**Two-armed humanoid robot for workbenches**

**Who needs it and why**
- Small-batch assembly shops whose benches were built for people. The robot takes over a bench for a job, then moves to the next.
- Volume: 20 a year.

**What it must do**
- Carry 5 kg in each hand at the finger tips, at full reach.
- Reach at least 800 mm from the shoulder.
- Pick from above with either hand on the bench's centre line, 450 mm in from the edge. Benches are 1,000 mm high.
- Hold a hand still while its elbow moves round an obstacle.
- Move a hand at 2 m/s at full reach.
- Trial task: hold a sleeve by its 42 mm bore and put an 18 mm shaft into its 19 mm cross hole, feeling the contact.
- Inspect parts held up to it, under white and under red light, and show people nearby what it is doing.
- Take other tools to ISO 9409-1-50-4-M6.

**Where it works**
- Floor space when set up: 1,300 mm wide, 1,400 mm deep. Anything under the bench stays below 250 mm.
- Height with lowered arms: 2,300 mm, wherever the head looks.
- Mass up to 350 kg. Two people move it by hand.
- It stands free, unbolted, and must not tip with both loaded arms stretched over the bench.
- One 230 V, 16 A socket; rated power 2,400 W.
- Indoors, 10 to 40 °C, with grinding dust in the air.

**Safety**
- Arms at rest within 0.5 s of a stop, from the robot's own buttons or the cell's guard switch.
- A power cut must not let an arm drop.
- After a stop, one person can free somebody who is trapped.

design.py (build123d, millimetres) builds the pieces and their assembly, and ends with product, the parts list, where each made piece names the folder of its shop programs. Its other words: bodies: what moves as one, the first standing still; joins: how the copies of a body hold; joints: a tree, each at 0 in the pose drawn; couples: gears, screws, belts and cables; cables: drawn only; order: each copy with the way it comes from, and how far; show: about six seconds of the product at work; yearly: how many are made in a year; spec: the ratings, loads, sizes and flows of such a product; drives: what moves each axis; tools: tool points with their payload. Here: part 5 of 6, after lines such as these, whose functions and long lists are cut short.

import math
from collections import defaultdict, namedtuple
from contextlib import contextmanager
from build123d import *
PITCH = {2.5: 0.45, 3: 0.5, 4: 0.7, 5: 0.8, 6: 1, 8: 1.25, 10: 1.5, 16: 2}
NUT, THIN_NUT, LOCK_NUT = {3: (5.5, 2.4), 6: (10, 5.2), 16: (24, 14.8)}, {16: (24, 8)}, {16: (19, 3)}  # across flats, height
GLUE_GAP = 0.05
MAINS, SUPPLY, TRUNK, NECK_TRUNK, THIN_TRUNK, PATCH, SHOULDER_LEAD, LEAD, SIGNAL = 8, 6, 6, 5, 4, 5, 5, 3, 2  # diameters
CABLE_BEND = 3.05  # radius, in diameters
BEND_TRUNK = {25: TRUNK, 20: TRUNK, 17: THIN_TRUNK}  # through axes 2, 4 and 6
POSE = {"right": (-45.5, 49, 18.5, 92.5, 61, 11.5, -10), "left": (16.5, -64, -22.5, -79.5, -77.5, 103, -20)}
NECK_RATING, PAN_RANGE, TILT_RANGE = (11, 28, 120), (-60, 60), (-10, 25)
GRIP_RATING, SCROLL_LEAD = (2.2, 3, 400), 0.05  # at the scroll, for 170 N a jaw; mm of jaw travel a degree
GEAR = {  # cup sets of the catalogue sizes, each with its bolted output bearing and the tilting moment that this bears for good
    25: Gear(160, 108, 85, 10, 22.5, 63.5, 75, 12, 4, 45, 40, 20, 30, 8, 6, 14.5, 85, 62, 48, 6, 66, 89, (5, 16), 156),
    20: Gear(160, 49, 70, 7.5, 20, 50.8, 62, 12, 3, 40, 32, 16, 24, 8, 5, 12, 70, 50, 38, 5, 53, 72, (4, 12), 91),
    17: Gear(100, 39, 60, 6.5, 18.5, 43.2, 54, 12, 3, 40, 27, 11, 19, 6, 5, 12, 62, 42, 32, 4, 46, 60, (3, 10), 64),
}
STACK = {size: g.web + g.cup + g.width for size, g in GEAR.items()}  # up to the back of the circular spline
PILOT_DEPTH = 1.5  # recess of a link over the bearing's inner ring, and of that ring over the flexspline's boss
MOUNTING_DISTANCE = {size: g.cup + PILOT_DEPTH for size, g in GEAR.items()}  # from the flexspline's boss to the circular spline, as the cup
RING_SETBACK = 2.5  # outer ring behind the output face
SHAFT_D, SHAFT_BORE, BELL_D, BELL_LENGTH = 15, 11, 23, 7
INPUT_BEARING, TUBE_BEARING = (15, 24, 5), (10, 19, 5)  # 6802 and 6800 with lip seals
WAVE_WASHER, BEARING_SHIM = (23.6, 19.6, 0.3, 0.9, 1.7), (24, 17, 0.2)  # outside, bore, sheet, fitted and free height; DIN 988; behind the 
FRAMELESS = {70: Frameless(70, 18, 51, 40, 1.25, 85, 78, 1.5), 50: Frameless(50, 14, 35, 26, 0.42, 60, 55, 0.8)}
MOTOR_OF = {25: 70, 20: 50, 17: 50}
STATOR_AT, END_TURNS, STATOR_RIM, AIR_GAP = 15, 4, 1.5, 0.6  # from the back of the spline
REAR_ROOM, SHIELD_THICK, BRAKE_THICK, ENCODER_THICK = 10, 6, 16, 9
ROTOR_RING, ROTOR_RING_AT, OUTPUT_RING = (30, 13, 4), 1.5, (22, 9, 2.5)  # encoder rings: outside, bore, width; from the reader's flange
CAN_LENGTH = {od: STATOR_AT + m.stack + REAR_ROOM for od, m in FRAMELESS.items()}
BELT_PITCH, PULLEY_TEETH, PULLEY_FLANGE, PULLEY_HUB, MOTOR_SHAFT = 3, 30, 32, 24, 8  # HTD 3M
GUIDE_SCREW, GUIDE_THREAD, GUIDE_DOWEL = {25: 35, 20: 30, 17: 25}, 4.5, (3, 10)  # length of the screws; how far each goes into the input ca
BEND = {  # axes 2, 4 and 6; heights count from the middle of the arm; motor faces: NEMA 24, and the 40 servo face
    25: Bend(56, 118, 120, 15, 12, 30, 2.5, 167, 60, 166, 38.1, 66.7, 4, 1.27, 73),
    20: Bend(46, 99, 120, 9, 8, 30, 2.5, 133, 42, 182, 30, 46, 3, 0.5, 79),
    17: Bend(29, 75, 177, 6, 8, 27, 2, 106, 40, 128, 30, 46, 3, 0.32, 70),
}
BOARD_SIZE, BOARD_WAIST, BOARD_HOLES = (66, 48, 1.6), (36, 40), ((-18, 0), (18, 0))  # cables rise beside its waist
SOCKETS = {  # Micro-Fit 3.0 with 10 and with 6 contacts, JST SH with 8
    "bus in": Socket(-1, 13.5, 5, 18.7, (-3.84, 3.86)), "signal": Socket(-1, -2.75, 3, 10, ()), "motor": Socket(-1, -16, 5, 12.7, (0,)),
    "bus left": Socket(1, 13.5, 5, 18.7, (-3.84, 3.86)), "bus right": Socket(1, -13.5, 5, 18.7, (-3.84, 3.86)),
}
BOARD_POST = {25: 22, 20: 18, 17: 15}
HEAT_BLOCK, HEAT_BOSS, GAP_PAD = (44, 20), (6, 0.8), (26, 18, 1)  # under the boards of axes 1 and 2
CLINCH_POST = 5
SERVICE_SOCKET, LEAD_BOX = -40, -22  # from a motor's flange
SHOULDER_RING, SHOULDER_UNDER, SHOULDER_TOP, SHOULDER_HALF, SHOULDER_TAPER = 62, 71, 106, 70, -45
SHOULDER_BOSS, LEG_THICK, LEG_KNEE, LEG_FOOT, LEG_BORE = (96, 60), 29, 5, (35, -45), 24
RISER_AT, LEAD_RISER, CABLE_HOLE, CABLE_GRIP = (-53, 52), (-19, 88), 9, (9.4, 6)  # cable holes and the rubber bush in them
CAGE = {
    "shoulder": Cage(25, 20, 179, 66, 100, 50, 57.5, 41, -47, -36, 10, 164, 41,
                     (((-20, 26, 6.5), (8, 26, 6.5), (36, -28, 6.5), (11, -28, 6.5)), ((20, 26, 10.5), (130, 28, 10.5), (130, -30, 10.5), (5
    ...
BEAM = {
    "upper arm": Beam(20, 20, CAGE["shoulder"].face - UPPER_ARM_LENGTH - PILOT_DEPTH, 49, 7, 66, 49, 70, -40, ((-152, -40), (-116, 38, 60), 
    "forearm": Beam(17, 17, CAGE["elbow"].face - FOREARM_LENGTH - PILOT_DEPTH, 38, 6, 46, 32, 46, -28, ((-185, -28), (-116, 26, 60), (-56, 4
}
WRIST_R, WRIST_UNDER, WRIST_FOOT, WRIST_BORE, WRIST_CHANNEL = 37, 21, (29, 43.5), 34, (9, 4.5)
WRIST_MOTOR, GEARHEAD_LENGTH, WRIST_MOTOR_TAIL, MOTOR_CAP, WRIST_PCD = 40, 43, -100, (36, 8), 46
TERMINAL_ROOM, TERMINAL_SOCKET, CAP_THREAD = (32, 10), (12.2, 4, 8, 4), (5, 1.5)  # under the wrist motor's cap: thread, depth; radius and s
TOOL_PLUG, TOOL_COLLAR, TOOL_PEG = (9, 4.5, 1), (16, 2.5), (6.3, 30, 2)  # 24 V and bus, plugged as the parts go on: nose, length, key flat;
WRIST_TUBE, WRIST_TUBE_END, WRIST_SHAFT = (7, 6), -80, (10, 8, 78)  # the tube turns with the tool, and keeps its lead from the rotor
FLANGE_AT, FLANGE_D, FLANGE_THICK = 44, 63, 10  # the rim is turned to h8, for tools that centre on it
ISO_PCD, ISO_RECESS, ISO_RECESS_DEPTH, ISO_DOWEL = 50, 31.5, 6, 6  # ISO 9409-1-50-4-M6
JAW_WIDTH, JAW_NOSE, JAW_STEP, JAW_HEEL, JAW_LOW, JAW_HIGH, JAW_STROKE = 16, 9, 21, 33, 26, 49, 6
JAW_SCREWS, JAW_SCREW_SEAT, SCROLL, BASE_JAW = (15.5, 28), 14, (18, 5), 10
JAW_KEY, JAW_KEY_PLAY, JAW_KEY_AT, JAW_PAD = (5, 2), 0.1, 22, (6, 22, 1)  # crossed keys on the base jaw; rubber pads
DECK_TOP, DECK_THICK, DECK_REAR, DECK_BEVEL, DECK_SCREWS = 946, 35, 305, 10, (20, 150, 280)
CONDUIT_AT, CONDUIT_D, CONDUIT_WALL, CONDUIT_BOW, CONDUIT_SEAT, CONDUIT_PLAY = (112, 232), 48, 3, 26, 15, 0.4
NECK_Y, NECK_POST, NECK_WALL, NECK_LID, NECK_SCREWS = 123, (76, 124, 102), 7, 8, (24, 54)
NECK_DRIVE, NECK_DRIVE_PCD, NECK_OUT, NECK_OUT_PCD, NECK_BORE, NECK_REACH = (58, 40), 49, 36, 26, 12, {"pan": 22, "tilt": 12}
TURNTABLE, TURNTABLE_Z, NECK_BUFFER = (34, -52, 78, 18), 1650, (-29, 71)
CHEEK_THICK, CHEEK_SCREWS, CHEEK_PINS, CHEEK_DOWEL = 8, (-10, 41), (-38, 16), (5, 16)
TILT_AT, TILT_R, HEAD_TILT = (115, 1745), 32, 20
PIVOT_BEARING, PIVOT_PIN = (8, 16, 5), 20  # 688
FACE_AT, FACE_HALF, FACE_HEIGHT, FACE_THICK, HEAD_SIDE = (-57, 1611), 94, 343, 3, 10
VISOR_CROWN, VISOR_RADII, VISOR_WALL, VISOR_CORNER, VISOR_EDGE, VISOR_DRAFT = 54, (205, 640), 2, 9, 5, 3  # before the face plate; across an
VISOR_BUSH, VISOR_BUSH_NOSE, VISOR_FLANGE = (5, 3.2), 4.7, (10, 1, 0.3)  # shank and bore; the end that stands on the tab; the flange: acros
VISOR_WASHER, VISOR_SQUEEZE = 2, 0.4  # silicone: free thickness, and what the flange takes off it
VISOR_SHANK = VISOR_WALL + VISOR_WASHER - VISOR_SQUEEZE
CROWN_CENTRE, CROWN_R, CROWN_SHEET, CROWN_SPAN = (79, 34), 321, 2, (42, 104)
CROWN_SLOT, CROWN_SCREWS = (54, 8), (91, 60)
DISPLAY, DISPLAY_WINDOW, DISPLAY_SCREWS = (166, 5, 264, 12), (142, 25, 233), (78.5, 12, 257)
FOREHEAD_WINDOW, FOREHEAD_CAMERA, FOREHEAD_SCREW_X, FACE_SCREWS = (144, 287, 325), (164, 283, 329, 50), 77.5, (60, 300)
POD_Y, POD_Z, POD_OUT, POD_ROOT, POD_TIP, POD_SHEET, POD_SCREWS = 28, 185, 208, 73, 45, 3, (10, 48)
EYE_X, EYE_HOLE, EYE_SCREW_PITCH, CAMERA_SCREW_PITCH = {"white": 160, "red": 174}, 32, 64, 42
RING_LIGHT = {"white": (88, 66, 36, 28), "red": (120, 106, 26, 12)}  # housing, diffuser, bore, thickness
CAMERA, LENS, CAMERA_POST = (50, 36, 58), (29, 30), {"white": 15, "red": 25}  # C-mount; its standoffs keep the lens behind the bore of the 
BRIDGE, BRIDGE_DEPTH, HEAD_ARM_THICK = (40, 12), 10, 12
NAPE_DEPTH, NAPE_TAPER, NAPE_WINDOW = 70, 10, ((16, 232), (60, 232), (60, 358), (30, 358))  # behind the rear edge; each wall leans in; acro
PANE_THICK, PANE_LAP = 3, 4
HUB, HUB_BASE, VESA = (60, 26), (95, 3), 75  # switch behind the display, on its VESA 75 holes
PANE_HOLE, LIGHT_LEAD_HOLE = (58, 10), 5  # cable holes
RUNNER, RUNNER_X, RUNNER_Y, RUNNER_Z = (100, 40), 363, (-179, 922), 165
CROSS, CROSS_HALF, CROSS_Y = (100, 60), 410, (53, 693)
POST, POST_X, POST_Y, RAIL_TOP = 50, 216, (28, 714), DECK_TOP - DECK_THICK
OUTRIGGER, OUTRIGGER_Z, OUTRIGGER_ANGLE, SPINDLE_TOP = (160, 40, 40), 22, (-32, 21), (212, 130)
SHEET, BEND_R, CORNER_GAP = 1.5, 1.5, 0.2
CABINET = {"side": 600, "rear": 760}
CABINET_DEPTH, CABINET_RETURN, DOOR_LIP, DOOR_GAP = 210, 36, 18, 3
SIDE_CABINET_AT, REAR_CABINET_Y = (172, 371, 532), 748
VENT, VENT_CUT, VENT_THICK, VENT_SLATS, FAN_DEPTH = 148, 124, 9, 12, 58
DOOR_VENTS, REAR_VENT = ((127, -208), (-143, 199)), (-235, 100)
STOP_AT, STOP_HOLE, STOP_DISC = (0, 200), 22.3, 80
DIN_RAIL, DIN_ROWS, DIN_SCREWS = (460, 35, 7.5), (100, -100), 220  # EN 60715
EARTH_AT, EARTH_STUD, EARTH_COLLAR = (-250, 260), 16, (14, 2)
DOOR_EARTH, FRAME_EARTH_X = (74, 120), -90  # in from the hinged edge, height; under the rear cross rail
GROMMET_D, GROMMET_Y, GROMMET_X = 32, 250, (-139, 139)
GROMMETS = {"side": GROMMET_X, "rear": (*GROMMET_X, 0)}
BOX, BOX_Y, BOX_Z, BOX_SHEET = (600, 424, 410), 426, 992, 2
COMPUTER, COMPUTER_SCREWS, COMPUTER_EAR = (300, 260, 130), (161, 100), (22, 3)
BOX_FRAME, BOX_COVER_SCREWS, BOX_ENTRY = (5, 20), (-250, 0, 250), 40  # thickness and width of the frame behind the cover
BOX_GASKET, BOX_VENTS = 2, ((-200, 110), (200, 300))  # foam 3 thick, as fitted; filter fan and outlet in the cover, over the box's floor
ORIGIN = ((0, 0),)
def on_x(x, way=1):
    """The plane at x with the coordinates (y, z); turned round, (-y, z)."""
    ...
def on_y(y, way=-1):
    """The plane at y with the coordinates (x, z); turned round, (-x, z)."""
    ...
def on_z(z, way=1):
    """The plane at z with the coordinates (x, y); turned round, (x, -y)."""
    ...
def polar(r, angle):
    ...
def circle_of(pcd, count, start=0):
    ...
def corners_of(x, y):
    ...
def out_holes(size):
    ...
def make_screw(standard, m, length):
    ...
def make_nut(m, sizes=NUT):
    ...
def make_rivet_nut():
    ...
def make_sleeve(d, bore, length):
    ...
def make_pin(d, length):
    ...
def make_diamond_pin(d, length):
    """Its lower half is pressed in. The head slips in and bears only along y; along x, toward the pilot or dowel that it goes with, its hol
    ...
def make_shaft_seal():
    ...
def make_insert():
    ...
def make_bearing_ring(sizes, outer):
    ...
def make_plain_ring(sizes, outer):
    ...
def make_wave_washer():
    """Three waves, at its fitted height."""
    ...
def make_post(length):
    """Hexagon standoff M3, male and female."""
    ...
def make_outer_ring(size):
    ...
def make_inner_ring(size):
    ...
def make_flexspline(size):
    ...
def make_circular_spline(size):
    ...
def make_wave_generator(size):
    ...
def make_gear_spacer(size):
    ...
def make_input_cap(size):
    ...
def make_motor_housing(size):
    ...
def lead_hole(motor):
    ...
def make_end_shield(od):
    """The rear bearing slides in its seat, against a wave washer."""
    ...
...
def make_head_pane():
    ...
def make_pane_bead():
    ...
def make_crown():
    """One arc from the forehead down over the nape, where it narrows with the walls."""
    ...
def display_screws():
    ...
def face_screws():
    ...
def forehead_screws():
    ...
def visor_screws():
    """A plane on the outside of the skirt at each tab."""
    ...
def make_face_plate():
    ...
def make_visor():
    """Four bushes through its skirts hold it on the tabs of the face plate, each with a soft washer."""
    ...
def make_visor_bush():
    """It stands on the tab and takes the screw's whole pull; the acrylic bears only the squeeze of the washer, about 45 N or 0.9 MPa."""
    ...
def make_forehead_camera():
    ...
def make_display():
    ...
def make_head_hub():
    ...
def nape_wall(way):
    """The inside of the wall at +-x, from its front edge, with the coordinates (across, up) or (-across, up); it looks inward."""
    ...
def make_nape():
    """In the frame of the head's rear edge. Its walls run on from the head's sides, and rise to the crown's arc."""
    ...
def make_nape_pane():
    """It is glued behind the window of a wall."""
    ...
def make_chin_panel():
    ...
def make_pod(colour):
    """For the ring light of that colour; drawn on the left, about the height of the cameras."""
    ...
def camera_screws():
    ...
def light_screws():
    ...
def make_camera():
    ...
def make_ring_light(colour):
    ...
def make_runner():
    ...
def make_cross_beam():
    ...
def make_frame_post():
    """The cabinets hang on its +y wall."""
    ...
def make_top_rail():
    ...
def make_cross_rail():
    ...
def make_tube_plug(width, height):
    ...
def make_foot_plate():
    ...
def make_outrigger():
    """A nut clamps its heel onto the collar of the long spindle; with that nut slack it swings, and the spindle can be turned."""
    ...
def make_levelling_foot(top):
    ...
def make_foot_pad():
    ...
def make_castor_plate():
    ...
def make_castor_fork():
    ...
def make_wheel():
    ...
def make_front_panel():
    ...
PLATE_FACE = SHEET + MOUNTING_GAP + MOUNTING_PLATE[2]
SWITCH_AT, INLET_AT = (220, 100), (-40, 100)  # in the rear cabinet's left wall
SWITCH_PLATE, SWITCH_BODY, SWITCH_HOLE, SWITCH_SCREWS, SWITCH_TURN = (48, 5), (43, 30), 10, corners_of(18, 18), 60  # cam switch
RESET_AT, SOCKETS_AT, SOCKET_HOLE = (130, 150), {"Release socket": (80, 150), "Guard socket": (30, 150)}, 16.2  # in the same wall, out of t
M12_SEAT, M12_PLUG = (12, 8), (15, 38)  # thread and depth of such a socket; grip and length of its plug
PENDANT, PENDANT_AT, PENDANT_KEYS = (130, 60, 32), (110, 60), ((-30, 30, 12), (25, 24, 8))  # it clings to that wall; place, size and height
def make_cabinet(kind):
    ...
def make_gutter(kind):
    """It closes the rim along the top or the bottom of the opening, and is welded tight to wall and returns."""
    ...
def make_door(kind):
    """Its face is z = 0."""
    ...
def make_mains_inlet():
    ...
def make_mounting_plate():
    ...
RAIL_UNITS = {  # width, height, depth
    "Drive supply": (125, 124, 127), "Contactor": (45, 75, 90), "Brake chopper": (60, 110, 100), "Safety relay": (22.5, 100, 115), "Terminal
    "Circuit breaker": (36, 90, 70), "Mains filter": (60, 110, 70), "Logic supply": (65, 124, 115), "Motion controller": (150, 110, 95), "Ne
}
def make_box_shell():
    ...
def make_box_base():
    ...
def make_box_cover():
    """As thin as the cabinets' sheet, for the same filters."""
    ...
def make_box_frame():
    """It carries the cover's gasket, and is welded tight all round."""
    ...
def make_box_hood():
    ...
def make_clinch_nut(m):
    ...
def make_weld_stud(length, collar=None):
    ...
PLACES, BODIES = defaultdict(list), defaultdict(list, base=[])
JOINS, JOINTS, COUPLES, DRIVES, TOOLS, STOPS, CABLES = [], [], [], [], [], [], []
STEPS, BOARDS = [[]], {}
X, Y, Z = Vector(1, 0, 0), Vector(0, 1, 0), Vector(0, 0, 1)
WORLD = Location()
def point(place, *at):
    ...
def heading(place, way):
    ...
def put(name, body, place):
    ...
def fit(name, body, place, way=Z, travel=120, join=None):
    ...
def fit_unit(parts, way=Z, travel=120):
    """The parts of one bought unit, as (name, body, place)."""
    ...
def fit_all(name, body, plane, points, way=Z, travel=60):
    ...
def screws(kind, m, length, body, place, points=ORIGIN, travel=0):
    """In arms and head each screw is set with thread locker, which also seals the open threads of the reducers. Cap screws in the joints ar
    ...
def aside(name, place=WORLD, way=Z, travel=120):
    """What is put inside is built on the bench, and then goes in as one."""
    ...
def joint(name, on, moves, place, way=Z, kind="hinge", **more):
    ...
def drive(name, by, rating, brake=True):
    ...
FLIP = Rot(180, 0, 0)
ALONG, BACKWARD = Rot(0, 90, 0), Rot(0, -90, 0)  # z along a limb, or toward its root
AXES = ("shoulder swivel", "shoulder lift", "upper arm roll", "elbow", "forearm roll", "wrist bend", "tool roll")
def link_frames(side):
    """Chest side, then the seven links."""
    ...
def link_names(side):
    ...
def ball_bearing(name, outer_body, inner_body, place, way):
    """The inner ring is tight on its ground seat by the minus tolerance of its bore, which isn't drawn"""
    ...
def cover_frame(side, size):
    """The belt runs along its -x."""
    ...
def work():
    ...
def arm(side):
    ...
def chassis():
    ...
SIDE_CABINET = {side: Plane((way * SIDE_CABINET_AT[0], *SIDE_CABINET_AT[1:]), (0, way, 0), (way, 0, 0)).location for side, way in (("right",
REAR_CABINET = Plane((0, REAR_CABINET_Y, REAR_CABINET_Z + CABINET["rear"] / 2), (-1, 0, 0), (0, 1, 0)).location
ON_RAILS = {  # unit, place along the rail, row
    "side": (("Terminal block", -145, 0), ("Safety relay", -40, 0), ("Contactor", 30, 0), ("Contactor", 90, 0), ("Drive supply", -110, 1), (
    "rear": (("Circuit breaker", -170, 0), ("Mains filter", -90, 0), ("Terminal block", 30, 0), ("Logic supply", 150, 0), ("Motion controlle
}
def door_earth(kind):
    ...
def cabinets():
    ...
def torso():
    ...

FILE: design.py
def head():
    half, thick = TURNTABLE[0], TURNTABLE[3]
    table, axis, nape = Pos(0, NECK_Y, TURNTABLE_Z), Pos(0, *TILT_AT), HEAD * NAPE_FRAME
    joint("neck pan", "base", "neck", table, range=PAN_RANGE)
    joint("neck tilt", "neck", "head", axis, X, range=[v - HEAD_TILT for v in TILT_RANGE])
    with aside("turntable", travel=30):
        plate = fit("Turntable", "neck", table)
        for way in (1, -1):
            seat = Pos(0, NECK_Y, 0) * on_x(way * (half + CHEEK_THICK - CHEEK_DOWEL[1]), way).location
            for kind, (y, z) in zip(("Dowel", "Diamond pin"), cheek_row(CHEEK_PINS)):
                fit("{} {}x{}".format(kind, *CHEEK_DOWEL), "neck", seat * Pos(way * y, z), Z, 20, (plate, "press"))
        fit("Neck buffer", "neck", table * Pos(*NECK_BUFFER, 0), -Z)
    screws("Cap", 4, 16, "neck", table * Pos(0, 0, thick - 8), circle_of(NECK_OUT_PCD, 4, 45))
    arm_frame = Plane((HEAD_ARM_X, *TILT_AT), heading(nape, Z), X).location
    case, row = axis * on_x(-half + NECK_DRIVE[1]).location, [(NECK_Y + y, z) for y, z in cheek_row(CHEEK_SCREWS)]
    with aside("tilt drive", WORLD, -X, 60):
        fit("Cheek", "neck", on_x(-half - CHEEK_THICK).location * Pos(NECK_Y, 0, 0))
        drive("neck tilt", fit_unit([("Tilt drive", "neck", case), ("Tilt output", "head", arm_frame * Pos(0, 0, PILOT_DEPTH - NECK_REACH["tilt"]))]), NECK_RATING)
        screws("Cap", 4, 16, "neck", axis * on_x(-half - CHEEK_THICK, -1).location, circle_of(NECK_DRIVE_PCD, 4, 45))
    screws("Button", 5, 16, "neck", on_x(-half - CHEEK_THICK, -1), [(-y, z) for y, z in row])
    with aside("head arm", WORLD, X, 30):
        lever = fit("Head arm", "head", arm_frame)
        pin = fit("Pivot pin", "head", arm_frame * Pos(0, 0, PILOT_DEPTH + 2), join=(lever, "press"))
        fit("Head bridge", "head", nape, -Z)
        screws("Cap", 5, 20, "head", nape * on_z(-BRIDGE_DEPTH - BRIDGE[1], -1).location, [(-HEAD_ARM_X - HEAD_ARM_THICK / 2, -y) for y in bridge_screws()])
    screws("Sunk", 4, 16, "head", arm_frame * Pos(0, 0, HEAD_ARM_THICK), circle_of(NECK_OUT_PCD, 4, 45))
    cheek = fit("Bearing cheek", "neck", on_x(half).location * Pos(NECK_Y, 0, 0), travel=30)
    screws("Button", 5, 16, "neck", on_x(half + CHEEK_THICK), row)
    outer, inner = ball_bearing("Pivot bearing", "neck", "head", axis * on_x(half + 1).location, Z)
    JOINS.extend([[outer, cheek, "glue"], [inner, pin, "press"]])
    for way, x in ((1, SIDE_INNER), (-1, -FACE_HALF)):
        with aside(f"{'left' if way > 0 else 'right'} head side", HEAD, X * way, 30):  # glazed lying flat, and left to cure
            side, window = fit("Head side", "head", HEAD * Pos(x, 0, 0)), HEAD * Pos(way * (SIDE_MIDDLE + 1) - 1.5, 0, 0)
            bead = put("Pane bead", "head", window)
            STEPS[-1].append({"put": [bead], "in_place": "poured"})
            JOINS.append([bead, side, "glue"])
            fit("Head pane", "head", window, X * way, 30, (bead, "glue"))
        screws("Button", 4, 20, "head", nape * on_x(-way * FACE_HALF, -way).location, [(-way * y, -BRIDGE_DEPTH - BRIDGE[1] / 2) for y in bridge_screws()])
    with aside("display", HEAD, -Y, 80):
        fit("Display", "head", HEAD)
        fit("Head hub", "head", HEAD * HUB_PLACE)
        screws("Button", 4, 8, "head", HEAD * HUB_PLACE * Pos(0, 0, HUB_BASE[1]), corners_of(VESA / 2, VESA / 2))
    with aside("face", HEAD, -Y, 80):
        fit("Face plate", "head", HEAD)
        fit("Forehead camera", "head", HEAD, Y)
        screws("Sunk", 3, 10, "head", HEAD * on_y(0).location, forehead_screws())
    screws("Sunk", 3, 10, "head", HEAD * on_y(0).location, face_screws())
    screws("Button", 4, 10, "head", HEAD * on_y(0).location, display_screws())
    fit("Visor", "head", HEAD, -Y, 30)
    for k, seat in enumerate(visor_screws(), 1):
        tab = HEAD * seat.offset(-VISOR_WALL * math.cos(math.radians(VISOR_DRAFT))).location  # masked from the powder coat where the bush stands
        with aside(f"visor bush {k}", tab, Z, 20):
            fit("Visor bush", "head", tab)
            fit("Visor washer", "head", tab * Pos(0, 0, VISOR_SHANK - VISOR_WASHER), -Z, 10)
        fit("Patch screw M3x8", "head", tab * Pos(0, 0, VISOR_SHANK + VISOR_FLANGE[1]), Z, 20)  # 0.6 N m; its nylon patch locks it dry, as thread locker would craze the acrylic
    fit("Chin panel", "head", nape, travel=10)
    screws("Button", 3, 8, "head", nape * Pos(0, 0, SHEET), chin_screws())
    with aside("hood", nape, (2 * Y + Z).normalized(), 80):
        cover = fit("Nape", "head", nape)
        fit("Crown", "head", HEAD, travel=40, join=(cover, "weld"))  # TIG with 5356 wire, ground flush, and anodised as one
        for way in (1, -1):
            seat = nape * nape_wall(way).location * (WORLD if way > 0 else Pos(0, 0, PANE_THICK) * Rot(0, 180, 0))
            fit("Nape pane", "head", seat, [Z * 20 * way, X * -NAPE_DEPTH, Y * -200], join=(cover, "glue"))  # with neutral silicone
    for angle in CROWN_SCREWS:
        screws("Button", 3, 8, "head", HEAD * on_crown(angle).location, [(-SIDE_MIDDLE, 0), (SIDE_MIDDLE, 0)])
    screws("Button", 3, 8, "head", nape * Pos(0, 0, CROWN_SHEET), nape_screws())
    for way, colour in ((1, "red"), (-1, "white")):
        pod = pod_frame(way)
        eye = pod * on_y(POD_Y).location * Pos(EYE_X[colour], 0, 0)
        fit(f"Pod {'left' if way > 0 else 'right'}", "head", pod, X, 30)
        screws("Button", 4, 10, "head", pod * on_x(FACE_HALF + POD_SHEET).location, [(POD_SCREWS[0], up * POD_SCREWS[1]) for up in (1, -1)])
        camera = eye * Pos(0, 0, -POD_SHEET - CAMERA_POST[colour])
        with aside(f"{colour} camera", eye, -Z, 60):
            fit("Inspection camera", "head", camera)
            fit_all(f"Standoff M3x{CAMERA_POST[colour]}", "head", camera, camera_screws(), travel=20)
        screws("Button", 3, 8, "head", eye, camera_screws())
        fit_unit([(f"Ring light {colour}", "head", eye), (f"Diffuser {colour}", "head", eye * Pos(0, 0, RING_LIGHT[colour][3] - 2))], travel=40)
        screws("Button", 3, 8, "head", eye * Pos(0, 0, -POD_SHEET) * FLIP, light_screws())


def pod_frame(way):
    return HEAD * Pos(0, 0, POD_Z) * Rot(0, 90 - 90 * way, 0)


chassis()
torso()
cabinets()
for arm_side in POSE:
    arm(arm_side)
head()
work()


# ================================================================ cables
BLUE, ORANGE, EARTH_GREEN = "#26417a rubber", "#b4551a rubber", "#6f9a2a rubber"


def on(body, frame, *points):
    return [(body, Vector(point(frame, *p))) for p in points]


def cable(d, *legs, finish="black rubber"):
    """A cable along straight legs, with every corner rounded."""
    way = [stop for leg in legs for stop in leg]
    runs = [(b - a).normalized() for (_, a), (_, b) in zip(way, way[1:])]
    marks = [(*way[0], runs[0])]
    for (body, corner), before, after in zip(way[1:], runs, runs[1:]):
        back = CABLE_BEND * d * math.tan(math.radians(before.get_angle(after)) / 2)
        marks += [(body, corner - before * back, before), (body, corner + after * back, after)]
    marks.append((*way[-1], runs[-1]))
    marks = [mark for mark, following in zip(marks, marks[1:]) if (following[1] - mark[1]).dot(mark[2]) > 1] + marks[-1:]
    CABLES.append({"d": d, "finish": finish, "through": [[body, point(WORLD, *at), heading(WORLD, run)] for body, at, run in marks]})


def socket(side, k, name, free):
    """The straight way into a socket of the drive of axis k + 1."""
    end, y, z = SOCKETS[name][:3]
    return on(link_names(side)[k], BOARDS[side, k], (end * (BOARD_SIZE[0] / 2 + free), y, z), (end * BOARD_SIZE[0] / 2, y, z))


def frameless_leads(side, k, size, back, power_way, signal_way, signal_angle, straight=10):
    """Windings, brake and encoder of a roll joint; the ways are in the frame of its drive."""
    body, motor, board = link_names(side)[k], FRAMELESS[MOTOR_OF[size]], BOARDS[side, k]
    brake = CAN_LENGTH[motor.od] + SHIELD_THICK
    hole, d = back * lead_hole(motor).location, SHOULDER_LEAD if size == 25 else LEAD
    cable(d, on(body, hole, (0, 0, motor.od / 2 - STATOR_RIM - 2 - motor.can / 2), (0, 0, straight)), on(body, board, *power_way), socket(side, k, "motor", -power_way[-1][0] - BOARD_SIZE[0] / 2))
    for height in (brake + BRAKE_THICK / 2, brake + BRAKE_THICK + ENCODER_THICK / 2):
        rim = on(body, back, *[(*polar(motor.can / 2 + out, signal_angle), height) for out in (-0.5, 5.7)])
        cable(SIGNAL, rim, on(body, board, *signal_way), socket(side, k, "signal", -signal_way[-1][0] - BOARD_SIZE[0] / 2))


def into_bend(side, k, size):
    """From the drive of a bend through the clamp and the bell mouth of its cable guide, and down through its hollow shaft."""
    frames, bodies, out, face = link_frames(side), link_names(side), BEND[size].out, cover_frame(side, size) * Pos(0, 0, BEND[size].out)
    crest = on(bodies[k], face * guide_eye(size).location, (0, 0, BEND_TRUNK[size] / 2)) + on(bodies[k], face, (0, 0, trunk_crest(size)))
    return [socket(side, k, "bus left", 0)[1], *crest, *on(bodies[k + 1], frames[k + 1], (0, 0, out + 10))]


def arm_cables(side):
    frames, bodies, way = link_frames(side), link_names(side), 1 if side == "left" else -1
    inner = "bus left" if side == "left" else "bus right"
    # axis 1, and on through the shoulder's leg to axis 2
    frameless_leads(side, 0, 25, frames[0] * Pos(RING_SETBACK - STACK[25], 0, 0) * BACKWARD, [(-60, -16 - 30 * way, 10)], [(-20, 29, 20), (-50, 22, 14)], 180, 29 + 13 * way)
    cover, top, knee = cover_frame(side, 25), BEND[25].cover_top - 7, SHOULDER_ROOT + LEG_THICK
    cable(TRUNK, socket(side, 0, inner, 28)[::-1], on("base", frames[0], (-156, 0, 0), (-110, 0, 0)),
          on(bodies[1], frames[1], (SHOULDER_ROOT, 0, 0), (knee + 10, 0, 0), (RISER_AT[0], way * RISER_AT[1], 30), (RISER_AT[0], way * RISER_AT[1], top)),
          on(bodies[1], cover, (-92, -15, top), (-126, -15, top)), socket(side, 1, "bus in", 20))
    for d, name, along, rise in ((SHOULDER_LEAD, "motor", 1.1, 156), (SIGNAL, "signal", -2.7, 152)):
        x, y = LEAD_RISER[0], way * (LEAD_RISER[1] + along)
        cable(d, on(bodies[1], frames[1], (x, y, SHOULDER_TOP + LEAD_BOX), (x, y, rise)), on(bodies[1], cover, (-102, 6, rise), (-126, 6, rise)), socket(side, 1, name, 18))
    for k, cage_kind, beam_kind, d in ((2, "shoulder", "upper arm", TRUNK), (4, "elbow", "forearm", THIN_TRUNK)):
        c, a = CAGE[cage_kind], BEAM[beam_kind]
        b, rear = BEND[a.gear], c.board_at - BOARD_SIZE[0] / 2
        # down into the cage, to the drive of its roll joint
        cable(TRUNK, into_bend(side, k - 1, c.gear_in), on(bodies[k], frames[k], (0, 0, c.roof - 5)), socket(side, k, "bus right", max(rear, 26)))
        back = frames[k] * Pos(c.face - STACK[c.gear_out], 0, 0) * BACKWARD
        frameless_leads(side, k, c.gear_out, back, [(-46 if k == 4 else -52, -32, 13)], [(-22, 34, 19), (-44, 30, 12)], 270)
        # through the roll joint, and up behind the motor of the next bend
        behind, level = -b.centres - b.motor / 2, max(b.top + BOARD_POST[a.gear], b.out + pulley_top(a.gear) + 2)
        cable(d, socket(side, k, "bus left", 3.5 * d)[::-1], on(bodies[k], frames[k], (rear - 3.5 * d, 0, 0), (c.face - tube_length(c.gear_out, False) + 5, 0, 0)),
              on(bodies[k + 1], frames[k + 1], (a.root, 0, 0), (behind - d / 2 - 0.2, 0, 0), (behind - d / 2 - 0.2, 1.5, level + 5)), socket(side, k + 1, "bus in", 8 if k == 2 else 14))
        for size, name, y in ((LEAD, "motor", -8), (SIGNAL, "signal", -4)):
            rise = on(bodies[k + 1], frames[k + 1], (behind - 1.8, y, b.top - b.plate + LEAD_BOX), (behind - 1.8, y, level + SOCKETS[name].z))
            cable(size, rise, socket(side, k + 1, name, 14))
    # along the wrist to the drive of axis 7; from its terminal room two pairs, 24 V and bus, run in a loop to their clamp, and through its tube to the tool plug
    cable(THIN_TRUNK, into_bend(side, 5, 17), on(bodies[6], frames[6], (0, 0, WRIST_UNDER + 2.2), (WRIST_MOTOR_TAIL + 20, 0, WRIST_UNDER + 2.2)))
    start, loop = WRIST_MOTOR_TAIL + TERMINAL_ROOM[1] - TERMINAL_SOCKET[3], WRIST_MOTOR_TAIL - MOTOR_CAP[1] + 3.5
    for y in (-SIGNAL / 2, SIGNAL / 2):
        rear = on(bodies[6], frames[6] * ALONG, (TERMINAL_SOCKET[0], y, start), (TERMINAL_SOCKET[0], y, loop), (0, y, loop), (0, y, WRIST_TUBE_END))
        cable(SIGNAL, rear, on(bodies[7], frames[7] * ALONG, (0, y, FLANGE_AT + FLANGE_THICK - ISO_RECESS_DEPTH - TOOL_COLLAR[1])))


def terminal(kind, unit, face, across, depth):
    """A terminal on the top or the underside of the unit of that number, in the cabinet's frame."""
    name, x, row = ON_RAILS[kind][unit]
    return x + across, DIN_ROWS[row] + face * RAIL_UNITS[name][1] / 2, PLATE_FACE + depth


def lane(start, level):
    return start, (start[0], level, start[2])


def jumper(frame, d, start, end, level, finish=BLUE):
    cable(d, on("base", frame, *lane(start, level), *lane(end, level)[::-1]), finish=finish)


def leaving(frame, start, grommet, angle, behind):
    """From a terminal up to a grommet, and so far out through the cabinet's back."""
    u, v = polar(8, angle)
    return on("base", frame, *lane(start, GROMMET_Y + v), (grommet + u, GROMMET_Y + v, start[2]), (grommet + u, GROMMET_Y + v, -behind))


def earth_lead(frame, start, level):
    x, y = EARTH_AT
    cable(LEAD, on("base", frame, *lane(start, level), (x, level, PLATE_FACE + 6), (x, y - 40, PLATE_FACE + 6), (x, y - 18, SHEET + 6), (x, y - 4, SHEET + 6)), finish=EARTH_GREEN)


def door_strap(frame, kind, body, start):
    """The door's own earth lead, in a loop beside the hinges."""
    (x, y), face = door_earth(kind), CABINET_DEPTH - SHEET - 6
    cable(LEAD, on("base", frame, *lane(start, 215), (x, 215, start[2]), (x, y - 70, start[2])), on(body, frame, (x, y - 70, face), (x, y - 4, face)), finish=EARTH_GREEN)


def side_wiring(side):
    frame, way, door_body = SIDE_CABINET[side], 1 if side == "left" else -1, f"{side} door"
    block_at, relay, first, second, supply, chopper, breaker = (lambda *t, n=n: terminal("side", n, *t) for n in range(7))
    rear_block, controller = (lambda *t, n=n: terminal("rear", n, *t) for n in (2, 4))
    rear, front = way * GROMMET_X[1], -way * GROMMET_X[1]
    feeds = ((MAINS, rear_block(1, 10 - 12 * way, 36), 54, 90, "black rubber"), (SUPPLY, rear_block(1, 10 - 32 * way, 24), 44, 210, BLUE), (THIN_TRUNK, controller(1, 36 - 3 * way, 60), -52, 330, EARTH_GREEN))
    for d, start, across, angle, finish in feeds:
        out, arrival = leaving(REAR_CABINET, start, -way * GROMMET_X[1], angle, 80), leaving(frame, block_at(1, across, 36 if d == MAINS else 24), rear, angle, 28)
        cable(d, out, arrival[::-1], finish=finish)
    stop = leaving(REAR_CABINET, controller(1, 49 - 3 * way, 48 + 4 * way), GROMMETS["rear"][0 if side == "left" else 2], 150, 60)
    cable(LEAD, leaving(frame, relay(1, 6, 68), rear, 150, 45), stop[::-1], finish=BLUE)  # instant contacts to the controller's stop input
    jumper(frame, MAINS, block_at(-1, -50, 30), supply(1, -25, 30), 15, "black rubber")
    jumper(frame, TRUNK, supply(1, 45, 40), first(-1, 0, 40), 0, ORANGE)
    jumper(frame, TRUNK, first(1, 0, 40), second(1, 0, 40), 170, ORANGE)
    jumper(frame, TRUNK, second(-1, 0, 48), breaker(-1, 0, 48), 15, ORANGE)
    jumper(frame, TRUNK, breaker(1, 0, 25), block_at(1, 32, 25), 175, ORANGE)
    jumper(frame, TRUNK, block_at(-1, 32, 25), chopper(1, -20, 25), -15, ORANGE)
    jumper(frame, LEAD, block_at(-1, 10, 10), first(-1, -14, 10), 30)
    jumper(frame, LEAD, first(1, -14, 22), second(1, -14, 22), 160)
    jumper(frame, LEAD, second(-1, -14, 33), block_at(-1, 20, 33), 40)
    door_strap(frame, "side", door_body, block_at(1, -20, 12))
    jumper(frame, LEAD, block_at(-1, 50, 15), relay(-1, 0, 15), 38)
    for contactor, depth in ((first, 55), (second, 60)):
        jumper(frame, LEAD, relay(1, 0, depth), contactor(1, 15, depth), 185)
        jumper(frame, LEAD, contactor(-1, 15, depth), relay(-1, 0, depth), 30)  # mirror contact
    earth_lead(frame, block_at(1, -30, 12), 200)
    # stop button and fan: loops hang beside the hinges
    face, fan = CABINET_DEPTH - 26, DOOR_VENTS[0]
    for start, x, end in ((relay(1, 0, 75), 236, (STOP_AT[0] + 15, STOP_AT[1])), (block_at(1, 20, 36), 246, (fan[0] + VENT_CUT / 2 - 1, fan[1]))):
        loop = end[1] - 70
        cable(THIN_TRUNK, on("base", frame, *lane(start, 225), (x, 225, start[2]), (x, loop, start[2])), on(door_body, frame, (x, loop, face), (x, end[1], face), (*end, face)), finish=BLUE)
    # the arm's trunk
    x, y = conduits()[way < 0]
    outer = socket(side, 0, "bus right" if side == "left" else "bus left", 39)
    rise = [(x, y + v, DECK_TOP + z) for v, z in conduit_way()[1:-1]]
    out = leaving(frame, block_at(1, -42, 36), front, 210, SIDE_CABINET_AT[0] - CONDUIT_AT[0])
    cable(TRUNK, out, on("base", WORLD, *rise, (x, y, CHEST_FLOOR_Z + 75), (outer[0][1].X, outer[0][1].Y, CHEST_FLOOR_Z + 75)), outer)


def rear_wiring():
    frame, wall = REAR_CABINET, -CABINET["rear"] / 2
    breaker, mains_filter, block_at, supply, controller, switch = (lambda *t, n=n: terminal("rear", n, *t) for n in range(6))
    (low, depth), high = INLET_AT, SWITCH_AT[0]
    cable(MAINS, on("base", frame, (wall + 30, low, depth), (wall + 95, low, depth), (wall + 95, high, depth), (wall + SHEET + SWITCH_BODY[1], high, depth)))
    cable(MAINS, on("base", frame, (wall + 24, high, depth - SWITCH_BODY[0] / 2), (wall + 24, high, PLATE_FACE + 35), *lane(breaker(1, 0, 35), high)[::-1]))
    earth_lead(frame, (wall + 24, low + 9, depth), 190)
    earth_lead(frame, block_at(1, -54, 12), 205)
    door_strap(frame, "rear", "rear door", block_at(1, -20, 8))
    lug = RAIL_TOP - POST - 6
    cable(LEAD, leaving(frame, block_at(1, 0, 12), GROMMET_X[1], 150, REAR_CABINET_Y - POST_Y[1]), on("base", WORLD, (FRAME_EARTH_X - 20, POST_Y[1], lug), (FRAME_EARTH_X - 4, POST_Y[1], lug)), finish=EARTH_GREEN)
    jumper(frame, MAINS, breaker(-1, 0, 30), mains_filter(-1, 0, 30), 10, "black rubber")
    jumper(frame, MAINS, mains_filter(1, 0, 25), block_at(1, -42, 25), 190, "black rubber")
    jumper(frame, MAINS, block_at(1, 54, 14), supply(1, 0, 14), 195, "black rubber")
    jumper(frame, SUPPLY, supply(-1, 0, 30), block_at(-1, 50, 30), 10)
    jumper(frame, THIN_TRUNK, block_at(-1, -45, 25), controller(1, -40, 25), -15)
    jumper(frame, THIN_TRUNK, block_at(-1, -5, 25), switch(1, -12, 25), -10)
    jumper(frame, PATCH, controller(-1, 40, 40), switch(-1, 0, 40), -190, EARTH_GREEN)
    fan = (-wall - FAN_DEPTH / 2, REAR_VENT[0] + VENT_CUT / 2 - 1, REAR_VENT[1])
    jumper(frame, THIN_TRUNK, block_at(-1, 30, 35), fan, -25)
    for k, ((height, depth), behind) in enumerate([(RESET_AT, SHEET + 48), *[(at, 14) for at in SOCKETS_AT.values()]]):
        x, level, end = wall + 110 + 6 * k, 176 - 6 * k, block_at(1, -8 + 6 * k, 37)
        cable(THIN_TRUNK, on("base", frame, (wall + behind, height, depth), (x, height, depth), (x, level, depth), (end[0], level, depth), *lane(end, level)[::-1]), finish=BLUE)
    jumper(frame, THIN_TRUNK, block_at(-1, -25, 35), controller(1, -20, 35), 0)  # the pendant's selector
    (height, depth), (middle, beside), reach = SOCKETS_AT["Release socket"], PENDANT_AT, wall - 4 - M12_SEAT[1] - M12_PLUG[1]
    lead = [(reach, height, depth), (reach - 20, height, depth), (reach - 20, -5, depth), (wall - PENDANT[2] / 2, -5, beside), (wall - PENDANT[2] / 2, middle - PENDANT[0] / 2, beside)]
    cable(PATCH, on("base", frame, *lead))  # the pendant's lead, drawn short and without its coils
    computer = (BOX_Y + (BOX[1] - COMPUTER[1]) / 2, BOX_Z + 60)
    for d, start, x, angle, finish in ((SUPPLY, block_at(1, 34, 36), 6, 270, BLUE), (PATCH, switch(1, 22, 60), -6, 30, EARTH_GREEN)):
        cable(d, leaving(frame, start, GROMMET_X[0], angle, 130), on("base", WORLD, (x, BOX_Y + BOX_ENTRY, RAIL_TOP - 60), (x, BOX_Y + BOX_ENTRY, computer[1]), (x, *computer)), finish=finish)
    (x, z), behind = BOX_VENTS[0], BOX_Y + BOX[1] - 26
    edge, level = x + VENT_CUT / 2 - 1, BOX_Z + z
    cable(THIN_TRUNK, on("base", WORLD, (edge + 39, computer[0] + COMPUTER[1], level), (edge + 39, behind, level), (edge, behind, level)))  # the box's fan, drawn without the slack that lets its cover come off
    relays = [leaving(SIDE_CABINET[side], terminal("side", 1, 1, 0, 40), way * GROMMET_X[0], 330, 150) for side, way in (("left", 1), ("right", -1))]
    cable(THIN_TRUNK, relays[0], relays[1][::-1], finish=BLUE)


def head_cables():
    nape, pan, spine = HEAD * NAPE_FRAME, NECK_Z + NECK_POST[2] - NECK_LID - NECK_DRIVE[1], RAIL_TOP - 100
    table, (y, z) = TURNTABLE_Z + TURNTABLE[3], TILT_AT
    feed = leaving(SIDE_CABINET["left"], terminal("side", 0, 1, 32, 14), GROMMET_X[0], 30, 90)
    bus = leaving(REAR_CABINET, terminal("rear", 4, 1, 52, 68), GROMMETS["rear"][2], 30, 100)
    cable(PATCH, bus, leaving(SIDE_CABINET["left"], terminal("side", 0, 1, 8, 30), GROMMET_X[1], 30, 62)[::-1], finish=EARTH_GREEN)
    cable(NECK_TRUNK, feed, on("base", WORLD, (0, NECK_Y + 13, spine), (0, NECK_Y + 13, pan)))
    cable(THIN_TRUNK, on("base", WORLD, (-28.4, NECK_Y, pan), (-28.4, NECK_Y, pan - 20), (-3.4, NECK_Y, pan - 20), (-3.4, NECK_Y, pan + 4)),
          on("neck", WORLD, (-3.4, NECK_Y, table + 10), (-14, y, table + 30), (-14, y, z - NECK_DRIVE[0] / 2)))
    screen, level, half = FACE_THICK + DISPLAY[3], HUB_PLACE.position.Z, HUB_BASE[0] / 2
    rear, middle, ports = screen + HUB[1], screen + 15, level + half - 12
    for d, start, grommet, angle, aside_by, x, finish in ((PATCH, terminal("rear", 5, 1, 12, 60), GROMMET_X[1], 30, 2.6, 14, EARTH_GREEN), (THIN_TRUNK, terminal("rear", 2, 1, 12, 30), GROMMETS["rear"][2], 330, -2.9, 8, BLUE)):
        bore = (1.6, NECK_Y + aside_by)
        cable(d, leaving(REAR_CABINET, start, grommet, angle, 130), on("base", WORLD, (*bore, spine), (*bore, pan)), on("neck", WORLD, (*bore, table + 12), (x, y - 28, z - 28)),
              on("head", nape, (x, PIVOT.Y + 38, 30), (x, PIVOT.Y + 50, -30)), on("head", HEAD, (x, rear + 40, level), (x, rear, level)), finish=finish)
    cable(THIN_TRUNK, on("head", HEAD, (0, middle, level + half), (0, middle, FOREHEAD_CAMERA[1])))
    cable(THIN_TRUNK, on("head", HEAD, (0, middle, level - half), (0, middle, level - half - 25), (0, screen, level - half - 25)))
    for way, colour in ((1, "red"), (-1, "white")):
        light, side = EYE_X[colour] - EYE_SCREW_PITCH / 2, EYE_X[colour] - CAMERA[0] / 2
        port = POD_Y + POD_SHEET + CAMERA_POST[colour] + 16
        for d, x, v, end in ((THIN_TRUNK, 18, 2.2, [(FACE_HALF + 10, PANE_HOLE[0] + 2.2), (side - 10, port), (side, port)]), (THIN_TRUNK, 25, -2.2, [(light, PANE_HOLE[0] - 2.2), (light, POD_Y)])):
            across = [(way * x, rear, ports), (way * x, PANE_HOLE[0] + v, ports), (way * (SIDE_INNER - 20), PANE_HOLE[0] + v, POD_Z)]
            cable(d, on("head", HEAD, *across, *[(way * u, w, POD_Z) for u, w in end]))


for arm_side in POSE:
    arm_cables(arm_side)
    side_wiring(arm_side)
rear_wiring()
head_cables()


def move(seconds, left=(), right=(), head=(), grip=()):
    joints = {**{f"left {axis}": v for axis, v in zip(AXES, left)}, **{f"right {axis}": v for axis, v in zip(AXES, right)}}
    return {"move": {**joints, **dict(zip(("neck pan", "neck tilt"), head)), **dict(zip(("left grip",), grip))}, "seconds": seconds}


SHOW = [
    move(1.1, left=(25, -4, -65, 5, -59, -46, 120), right=(-10, -22, -14, -13, -31, 24, 0), head=(20, -8)),
    move(0.7, left=(-9, 39, -3, 25, 0, -19, 0)),
    move(0.9, right=(33, 1, 5, -32, -36, 54, 0), head=(-20, -12)),
    move(0.8, right=(33, 1, 5, -32, -36, 54, 185)),
    move(1.4, left=(-7, -3, -1, 4, -2, 7, 0), right=(0, 0, 0, 0, 0, 0, 0), head=(0, 4)),
    move(0.4, left=(-1.4, -1.7, 1.6, 2.1, 1.4, 1.6, 0)),
    move(0.6, left=(0.9, -1.4, 2.6, 2, 2.8, -0.8, 0)),
    move(0.3, grip=(JAW_STROKE / 2 / SCROLL_LEAD,)),
]

# ================================================================ materials, finishes and bought parts
ALUMINIUM, LINK_ALLOY, SHEET_ALLOY = "aluminium 6061-T6", "aluminium 7075-T6", "aluminium 5052-H32"
TUBE_STEEL, SHEET_STEEL, SHAFT_STEEL = "mild steel S235", "steel DC01", "steel C45"
ANODISED, COVER_GREY, MOTOR_BLACK, BLACK_PAINT = "aluminium", "#b4b6b9 paint", "#3a3a3a paint", "#2b2b2b paint"
BLACK_ANODISED, SMOKED = "#1e1e1e anodised aluminium", "#5c5a5a plastic"
FRAME_GREY, PANEL_GREY, CABINET_GREY, TORSO_GREY, DARK_GREY = "#c6c6c6 paint", "#8c8c8c paint", "#adadad paint", "#85888b paint", "#6a6d6f paint"


def made(folder, material, finish, **more):
    return {"folder": folder, "material": material, "finish": finish, **more}


def bought(name, finish, material, grams, tapping=(), **more):
    return {"bought": name, "finish": finish, "material": material, "grams": grams, **({"threads": tapping} if tapping else {}), **more}


def threads(m, plane, points, depth, male=False, pitch=None):
    return [{"male": male, "d": m, "pitch": pitch or PITCH[m], "from": point(plane.location, *p, 0), "to": point(plane.location, *p, -depth)} for p in points]

def reducer(size):
    return f"strain wave reducer, cup component set {size}, {GEAR[size].ratio} to 1, {GEAR[size].torque} N m mean torque, mounting distance {MOUNTING_DISTANCE[size]:g}, wave generator bored 15 H7"


def output_bearing(size):
    return f"sealed crossed roller bearing for cup set {size}, bolted, {GEAR[size].ring} across, {GEAR[size].moment} N m lasting moment, twice that at a stop"


def inner_ring_threads(size):
    g = GEAR[size]
    return threads(g.out_m, on_z(g.web), out_holes(size), g.web) + threads(g.flex_m, on_z(g.web - PILOT_DEPTH), circle_of(g.flex_pcd, g.flex_count), g.web - PILOT_DEPTH - 2)


def servo_threads(size):
    b = BEND[size]
    service = threads(16, on_y(b.motor / 2, 1), [(0, SERVICE_SOCKET)], 8, pitch=1.5)
    return threads(b.motor_m, Plane.XY, motor_holes(size), 10) + (service if size == 17 else [])


def bought_pulley(width, bore, grams):
    tapping = [t for face in set_screw_faces(width, bore) for t in threads(3, face, ORIGIN, (PULLEY_HUB - bore) / 2)]
    flanges = "two flanges" if bore == SHAFT_D else "no flanges"
    return bought(f"short-hub timing pulley HTD 3M with 30 teeth for a {width} mm belt, {flanges}, bored {bore}, {len(tapping)} x M3 for set screws", "aluminium", "aluminium 6061", grams, tapping)


def copies(name, piece):
    return [piece.moved(place) for place in PLACES[name]]


if __name__ == "__main__":
    assembly = Compound(children=[
        *copies("Runner", make_runner()),  # Runner
        *copies("Cross beam", make_cross_beam()),  # Cross beam
        *copies("Frame post", make_frame_post()),  # Frame post
        *copies("Top rail", make_top_rail()),  # Top rail
        *copies("Cross rail", make_cross_rail()),  # Cross rail
        *copies("Foot plate", make_foot_plate()),  # Foot plate
        *copies("Spine", make_spine()),  # Spine
        *copies("Spine flange", make_spine_flange()),  # Spine flange
        *copies("Outrigger", make_outrigger()),  # Outrigger
        *copies("Front panel", make_front_panel()),  # Front panel
        *copies("Side cabinet", make_cabinet("side")),  # Side cabinet
        *copies("Side door", make_door("side")),  # Side door
        *copies("Side gutter", make_gutter("side")),  # Side gutter
        *copies("Rear cabinet", make_cabinet("rear")),  # Rear cabinet
        *copies("Rear door", make_door("rear")),  # Rear door
        *copies("Rear gutter", make_gutter("rear")),  # Rear gutter
        *copies("Mounting plate", make_mounting_plate()),  # Mounting plate
        *copies("Box shell", make_box_shell()),  # Box shell
        *copies("Box base", make_box_base()),  # Box base
        *copies("Box cover", make_box_cover()),  # Box cover
        *copies("Box hood", make_box_hood()),  # Box hood
        *copies("Box frame", make_box_frame()),  # Box frame
        *copies("Deck", make_deck()),  # Deck
        *copies("Waist", make_waist()),  # Waist
        *copies("Waist strip", make_waist_strip()),  # Waist strip
        *copies("Chest side right", make_chest_side("right")),  # Chest side right
        *copies("Shoulder right", make_shoulder("right")),  # Shoulder right
        *copies("Shoulder motor plate right", make_shoulder_plate("right")),  # Shoulder motor plate right
        *copies("Chest side left", make_chest_side("left")),  # Chest side left
        *copies("Shoulder left", make_shoulder("left")),  # Shoulder left
        *copies("Shoulder motor plate left", make_shoulder_plate("left")),  # Shoulder motor plate left
        *copies("Chest floor", make_chest_floor()),  # Chest floor
        *copies("Chest roof", make_chest_roof()),  # Chest roof
        *copies("Hatch", make_hatch()),  # Hatch
        *copies("Conduit clamp", make_conduit_clamp()),  # Conduit clamp
        *copies("Neck post", make_neck_post()),  # Neck post
        *copies("Turntable", make_turntable()),  # Turntable
        *copies("Cheek", make_cheek(True)),  # Cheek
        *copies("Bearing cheek", make_cheek(False)),  # Bearing cheek
        *copies("Head arm", make_head_arm()),  # Head arm
        *copies("Head bridge", make_head_bridge()),  # Head bridge
        *copies("Head side", make_head_side()),  # Head side
        *copies("Home flag", make_home_flag()),  # Home flag
        *copies("Pointer", make_pointer()),  # Pointer
        *copies("Chest cover", make_chest_cover()),  # Chest cover
        *copies("Chest back", make_chest_back()),  # Chest back
        *copies("Crown", make_crown()),  # Crown
        *copies("Nape", make_nape()),  # Nape
        *copies("Chin panel", make_chin_panel()),  # Chin panel
        *copies("Port cover", make_port_cover()),  # Port cover
        *copies("Pod left", make_pod("red")),  # Pod left
        *copies("Pod right", make_pod("white")),  # Pod right
        *copies("Face plate", make_face_plate()),  # Face plate
        *copies("Visor", make_visor()),  # Visor
        *copies("Visor bush", make_visor_bush()),  # Visor bush
        *copies("Visor washer", make_sleeve(VISOR_FLANGE[0], VISOR_BUSH[0], VISOR_WASHER)),  # Visor washer
        *copies("Patch screw M3x8", make_screw("ISO7380", 3, 8)),  # Patch screw M3x8
        *copies("Head pane", make_head_pane()),  # Head pane
        *copies("Pane bead", make_pane_bead()),  # Pane bead
        *copies("Nape pane", make_nape_pane()),  # Nape pane
        *copies("Shoulder cage", make_cage("shoulder")),  # Shoulder cage
        *copies("Shoulder cage floor", make_cage_floor("shoulder")),  # Shoulder cage floor
        *copies("Elbow cage", make_cage("elbow")),  # Elbow cage
        *copies("Elbow cage floor", make_cage_floor("elbow")),  # Elbow cage floor
        *copies("Upper arm", make_beam("upper arm")),  # Upper arm
        *copies("Upper arm motor plate", make_motor_plate("upper arm")),  # Upper arm motor plate
        *copies("Forearm", make_beam("forearm")),  # Forearm
        *copies("Forearm motor plate", make_motor_plate("forearm")),  # Forearm motor plate
        *copies("Wrist", make_wrist()),  # Wrist
        *copies("Wrist tube", make_wrist_tube()),  # Wrist tube
        *copies("Tool flange", make_tool_flange()),  # Tool flange
        *copies("Jaw", make_jaw()),  # Jaw
        *copies("Jaw pad", make_pad(*JAW_PAD)),  # Jaw pad
        *copies("Peg", make_peg()),  # Peg
        *copies("Workpiece", make_workpiece()),  # Workpiece
        *copies("Drive board", make_drive_board()),  # Drive board
        *copies("Board hood", make_board_hood()),  # Board hood
        *copies("Heat block", make_heat_block()),  # Heat block
        *copies("Board carrier", make_board_carrier()),  # Board carrier
        *copies("Gap pad", make_pad(*GAP_PAD)),  # Gap pad
        *copies("Belt cover 25", make_belt_cover(25)),  # Belt cover 25
        *copies("Cable guide 25", make_cable_guide(25)),  # Cable guide 25
        *copies("Gear spacer 25", make_gear_spacer(25)),  # Gear spacer 25
        *copies("Input cap 25", make_input_cap(25)),  # Input cap 25
        *copies("Motor housing 25", make_motor_housing(25)),  # Motor housing 25
        *copies("Input shaft bend 25", make_input_shaft(25, True)),  # Input shaft bend 25
        *copies("Cable tube bend 25", make_cable_tube(25, True)),  # Cable tube bend 25
        *copies("Input shaft roll 25", make_input_shaft(25, False)),  # Input shaft roll 25
        *copies("Cable tube roll 25", make_cable_tube(25, False)),  # Cable tube roll 25
        *copies("Circular spline 25", make_circular_spline(25)),  # Circular spline 25
        *copies("Flexspline 25", make_flexspline(25)),  # Flexspline 25
        *copies("Wave generator 25", make_wave_generator(25)),  # Wave generator 25
        *copies("Output bearing outer ring 25", make_outer_ring(25)),  # Output bearing outer ring 25
        *copies("Output bearing inner ring 25", make_inner_ring(25)),  # Output bearing inner ring 25
        *copies("Belt cover 20", make_belt_cover(20)),  # Belt cover 20
        *copies("Cable guide 20", make_cable_guide(20)),  # Cable guide 20
        *copies("Gear spacer 20", make_gear_spacer(20)),  # Gear spacer 20
        *copies("Input cap 20", make_input_cap(20)),  # Input cap 20
        *copies("Motor housing 20", make_motor_housing(20)),  # Motor housing 20
        *copies("Input shaft bend 20", make_input_shaft(20, True)),  # Input shaft bend 20
        *copies("Cable tube bend 20", make_cable_tube(20, True)),  # Cable tube bend 20
        *copies("Input shaft roll 20", make_input_shaft(20, False)),  # Input shaft roll 20
        *copies("Cable tube roll 20", make_cable_tube(20, False)),  # Cable tube roll 20
        *copies("Circular spline 20", make_circular_spline(20)),  # Circular spline 20
        *copies("Flexspline 20", make_flexspline(20)),  # Flexspline 20
        *copies("Wave generator 20", make_wave_generator(20)),  # Wave generator 20
        *copies("Output bearing outer ring 20", make_outer_ring(20)),  # Output bearing outer ring 20
        *copies("Output bearing inner ring 20", make_inner_ring(20)),  # Output bearing inner ring 20
        *copies("Belt cover 17", make_belt_cover(17)),  # Belt cover 17
        *copies("Cable guide 17", make_cable_guide(17)),  # Cable guide 17
        *copies("Gear spacer 17", make_gear_spacer(17)),  # Gear spacer 17
        *copies("Input cap 17", make_input_cap(17)),  # Input cap 17
        *copies("Motor housing 17", make_motor_housing(17)),  # Motor housing 17
        *copies("Input shaft bend 17", make_input_shaft(17, True)),  # Input shaft bend 17
        *copies("Cable tube bend 17", make_cable_tube(17, True)),  # Cable tube bend 17
        *copies("Input shaft roll 17", make_input_shaft(17, False)),  # Input shaft roll 17
        *copies("Cable tube roll 17", make_cable_tube(17, False)),  # Cable tube roll 17
        *copies("Circular spline 17", make_circular_spline(17)),  # Circular spline 17
        *copies("Flexspline 17", make_flexspline(17)),  # Flexspline 17
        *copies("Wave generator 17", make_wave_generator(17)),  # Wave generator 17
        *copies("Output bearing outer ring 17", make_outer_ring(17)),  # Output bearing outer ring 17
        *copies("Output bearing inner ring 17", make_inner_ring(17)),  # Output bearing inner ring 17
        *copies("End shield 70", make_end_shield(70)),  # End shield 70
        *copies("Rotor hub 70", make_rotor_hub(70)),  # Rotor hub 70
        *copies("Stator 70", make_stator(70)),  # Stator 70
        *copies("Rotor 70", make_rotor(70)),  # Rotor 70
        *copies("Brake body 70", make_brake_body(70)),  # Brake body 70
        *copies("Brake disc 70", make_brake_disc(70)),  # Brake disc 70
        *copies("Encoder reader 70", make_encoder_reader(70)),  # Encoder reader 70
        *copies("End shield 50", make_end_shield(50)),  # End shield 50
        *copies("Rotor hub 50", make_rotor_hub(50)),  # Rotor hub 50
        *copies("Stator 50", make_stator(50)),  # Stator 50
        *copies("Rotor 50", make_rotor(50)),  # Rotor 50
        *copies("Brake body 50", make_brake_body(50)),  # Brake body 50
        *copies("Brake disc 50", make_brake_disc(50)),  # Brake disc 50
        *copies("Encoder reader 50", make_encoder_reader(50)),  # Encoder reader 50
        *copies("Encoder rotor ring", make_sleeve(*ROTOR_RING)),  # Encoder rotor ring
        *copies("Encoder output ring", make_sleeve(*OUTPUT_RING)),  # Encoder output ring
        *copies("Wave washer", make_wave_washer()),  # Wave washer
        *copies("Bearing shim", make_sleeve(*BEARING_SHIM)),  # Bearing shim
        *copies("Input bearing outer ring", make_bearing_ring(INPUT_BEARING, True)),  # Input bearing outer ring
        *copies("Input bearing inner ring", make_bearing_ring(INPUT_BEARING, False)),  # Input bearing inner ring
        *copies("Tube bearing outer ring", make_bearing_ring(TUBE_BEARING, True)),  # Tube bearing outer ring
        *copies("Tube bearing inner ring", make_bearing_ring(TUBE_BEARING, False)),  # Tube bearing inner ring
        *copies("Shaft seal", make_shaft_seal()),  # Shaft seal
        *copies("Dowel 5x16", make_pin(*CHEEK_DOWEL)),  # Dowel 5x16
        *copies("Dowel 3x10", make_pin(*GUIDE_DOWEL)),  # Dowel 3x10
        *copies("Diamond pin 5x16", make_diamond_pin(*GEAR[25].dowel)),  # Diamond pin 5x16
        *copies("Diamond pin 4x12", make_diamond_pin(*GEAR[20].dowel)),  # Diamond pin 4x12
        *copies("Diamond pin 3x10", make_diamond_pin(*GEAR[17].dowel)),  # Diamond pin 3x10
        *copies("Pivot bearing outer ring", make_plain_ring(PIVOT_BEARING, True)),  # Pivot bearing outer ring
        *copies("Pivot bearing inner ring", make_plain_ring(PIVOT_BEARING, False)),  # Pivot bearing inner ring
        *copies("Servo motor 60", make_servo_case(25)),  # Servo motor 60
        *copies("Servo shaft 60", make_servo_shaft(25)),  # Servo shaft 60
        *copies("Servo motor 42", make_servo_case(20)),  # Servo motor 42
        *copies("Servo shaft 42", make_servo_shaft(20)),  # Servo shaft 42
        *copies("Servo motor 40", make_servo_case(17)),  # Servo motor 40
        *copies("Servo shaft 40", make_servo_shaft(17)),  # Servo shaft 40
        *copies("Service plug", make_service_plug(46, 9)),  # Service plug
        *copies("Socket blank", make_service_plug(3, 1)),  # Socket blank
        *copies("Pulley 15 bore 15", make_pulley(15, SHAFT_D)),  # Pulley 15 bore 15
        *copies("Pulley 15 bore 8", make_pulley(15, MOTOR_SHAFT)),  # Pulley 15 bore 8
        *copies("Pulley 9 bore 15", make_pulley(9, SHAFT_D)),  # Pulley 9 bore 15
        *copies("Pulley 9 bore 8", make_pulley(9, MOTOR_SHAFT)),  # Pulley 9 bore 8
        *copies("Pulley 6 bore 15", make_pulley(6, SHAFT_D)),  # Pulley 6 bore 15
        *copies("Pulley 6 bore 8", make_pulley(6, MOTOR_SHAFT)),  # Pulley 6 bore 8
        *copies("Belt 15 x 330", make_belt(25)),  # Belt 15 x 330
        *copies("Belt 9 x 330", make_belt(20)),  # Belt 9 x 330
        *copies("Belt 6 x 444", make_belt(17)),  # Belt 6 x 444
        *copies("Standoff M3x10", make_post(10)),  # Standoff M3x10
        *copies("Standoff M3x15", make_post(15)),  # Standoff M3x15
        *copies("Standoff M3x25", make_post(25)),  # Standoff M3x25
        *copies("Standoff M3x29", make_post(29)),  # Standoff M3x29
        *copies("Clinch standoff", make_sleeve(4.2, 3, CLINCH_POST)),  # Clinch standoff
        *copies("Gearhead", make_gearhead_case()),  # Gearhead
        *copies("Gearhead output", make_gearhead_output()),  # Gearhead output
        *copies("Gearhead input", make_sleeve(12, WRIST_SHAFT[0] + GLUE_GAP, 27)),  # Gearhead input
        *copies("Wrist motor", make_wrist_motor()),  # Wrist motor
        *copies("Wrist motor shaft", make_sleeve(*WRIST_SHAFT)),  # Wrist motor shaft
        *copies("Motor cap", make_motor_cap()),  # Motor cap
        *copies("Tool plug", make_tool_plug()),  # Tool plug
        *copies("Force sensor", make_force_sensor()),  # Force sensor
        *copies("Gripper", make_gripper_body()),  # Gripper
        *copies("Gripper scroll", make_sleeve(SCROLL[0], 4, SCROLL[1])),  # Gripper scroll
        *copies("Base jaw", make_base_jaw()),  # Base jaw
        *copies("Pan drive", make_neck_drive("pan")),  # Pan drive
        *copies("Pan output", make_neck_output("pan")),  # Pan output
        *copies("Tilt drive", make_neck_drive("tilt")),  # Tilt drive
        *copies("Tilt output", make_neck_output("tilt")),  # Tilt output
        *copies("Neck buffer", make_buffer()),  # Neck buffer
        *copies("Insert M6", make_insert()),  # Insert M6
        *copies("Pivot pin", make_pin(PIVOT_BEARING[0], PIVOT_PIN)),  # Pivot pin
        *copies("Display", make_display()),  # Display
        *copies("Head hub", make_head_hub()),  # Head hub
        *copies("Forehead camera", make_forehead_camera()),  # Forehead camera
        *copies("Inspection camera", make_camera()),  # Inspection camera
        *copies("Ring light white", make_ring_light("white")),  # Ring light white
        *copies("Diffuser white", make_sleeve(*RING_LIGHT["white"][1:3], 2)),  # Diffuser white
        *copies("Ring light red", make_ring_light("red")),  # Ring light red
        *copies("Diffuser red", make_sleeve(*RING_LIGHT["red"][1:3], 2)),  # Diffuser red
        *copies("Conduit", make_conduit()),  # Conduit
        *copies("Runner plug", make_tube_plug(*RUNNER)),  # Runner plug
        *copies("Cross beam plug", make_tube_plug(*CROSS)),  # Cross beam plug
        *copies("Rail plug", make_tube_plug(POST, POST)),  # Rail plug
        *copies("Long foot pad", make_foot_pad()),  # Long foot pad
        *copies("Long levelling foot", make_levelling_foot(SPINDLE_TOP[0])),  # Long levelling foot
        *copies("Foot pad", make_foot_pad()),  # Foot pad
        *copies("Levelling foot", make_levelling_foot(SPINDLE_TOP[1])),  # Levelling foot
        *copies("Castor plate", make_castor_plate()),  # Castor plate
        *copies("Castor fork", make_castor_fork()),  # Castor fork
        *copies("Wheel", make_wheel()),  # Wheel
        *copies("Rivet nut M8", make_rivet_nut()),  # Rivet nut M8
        *copies("Thin nut M16", make_nut(16, THIN_NUT)),  # Thin nut M16
        *copies("Nut M3", make_nut(3)),  # Nut M3
        *copies("Nut M16", make_nut(16)),  # Nut M16
        *copies("Nut M6", make_nut(6)),  # Nut M6
        *copies("Clinch nut M5", make_clinch_nut(5)),  # Clinch nut M5
        *copies("Clinch nut M6", make_clinch_nut(6)),  # Clinch nut M6
        *copies("Earth stud", make_weld_stud(EARTH_STUD, EARTH_COLLAR)),  # Earth stud
        *copies("Mains inlet", make_mains_inlet()),  # Mains inlet
        *copies("Weld stud", make_weld_stud(POST + 10)),  # Weld stud
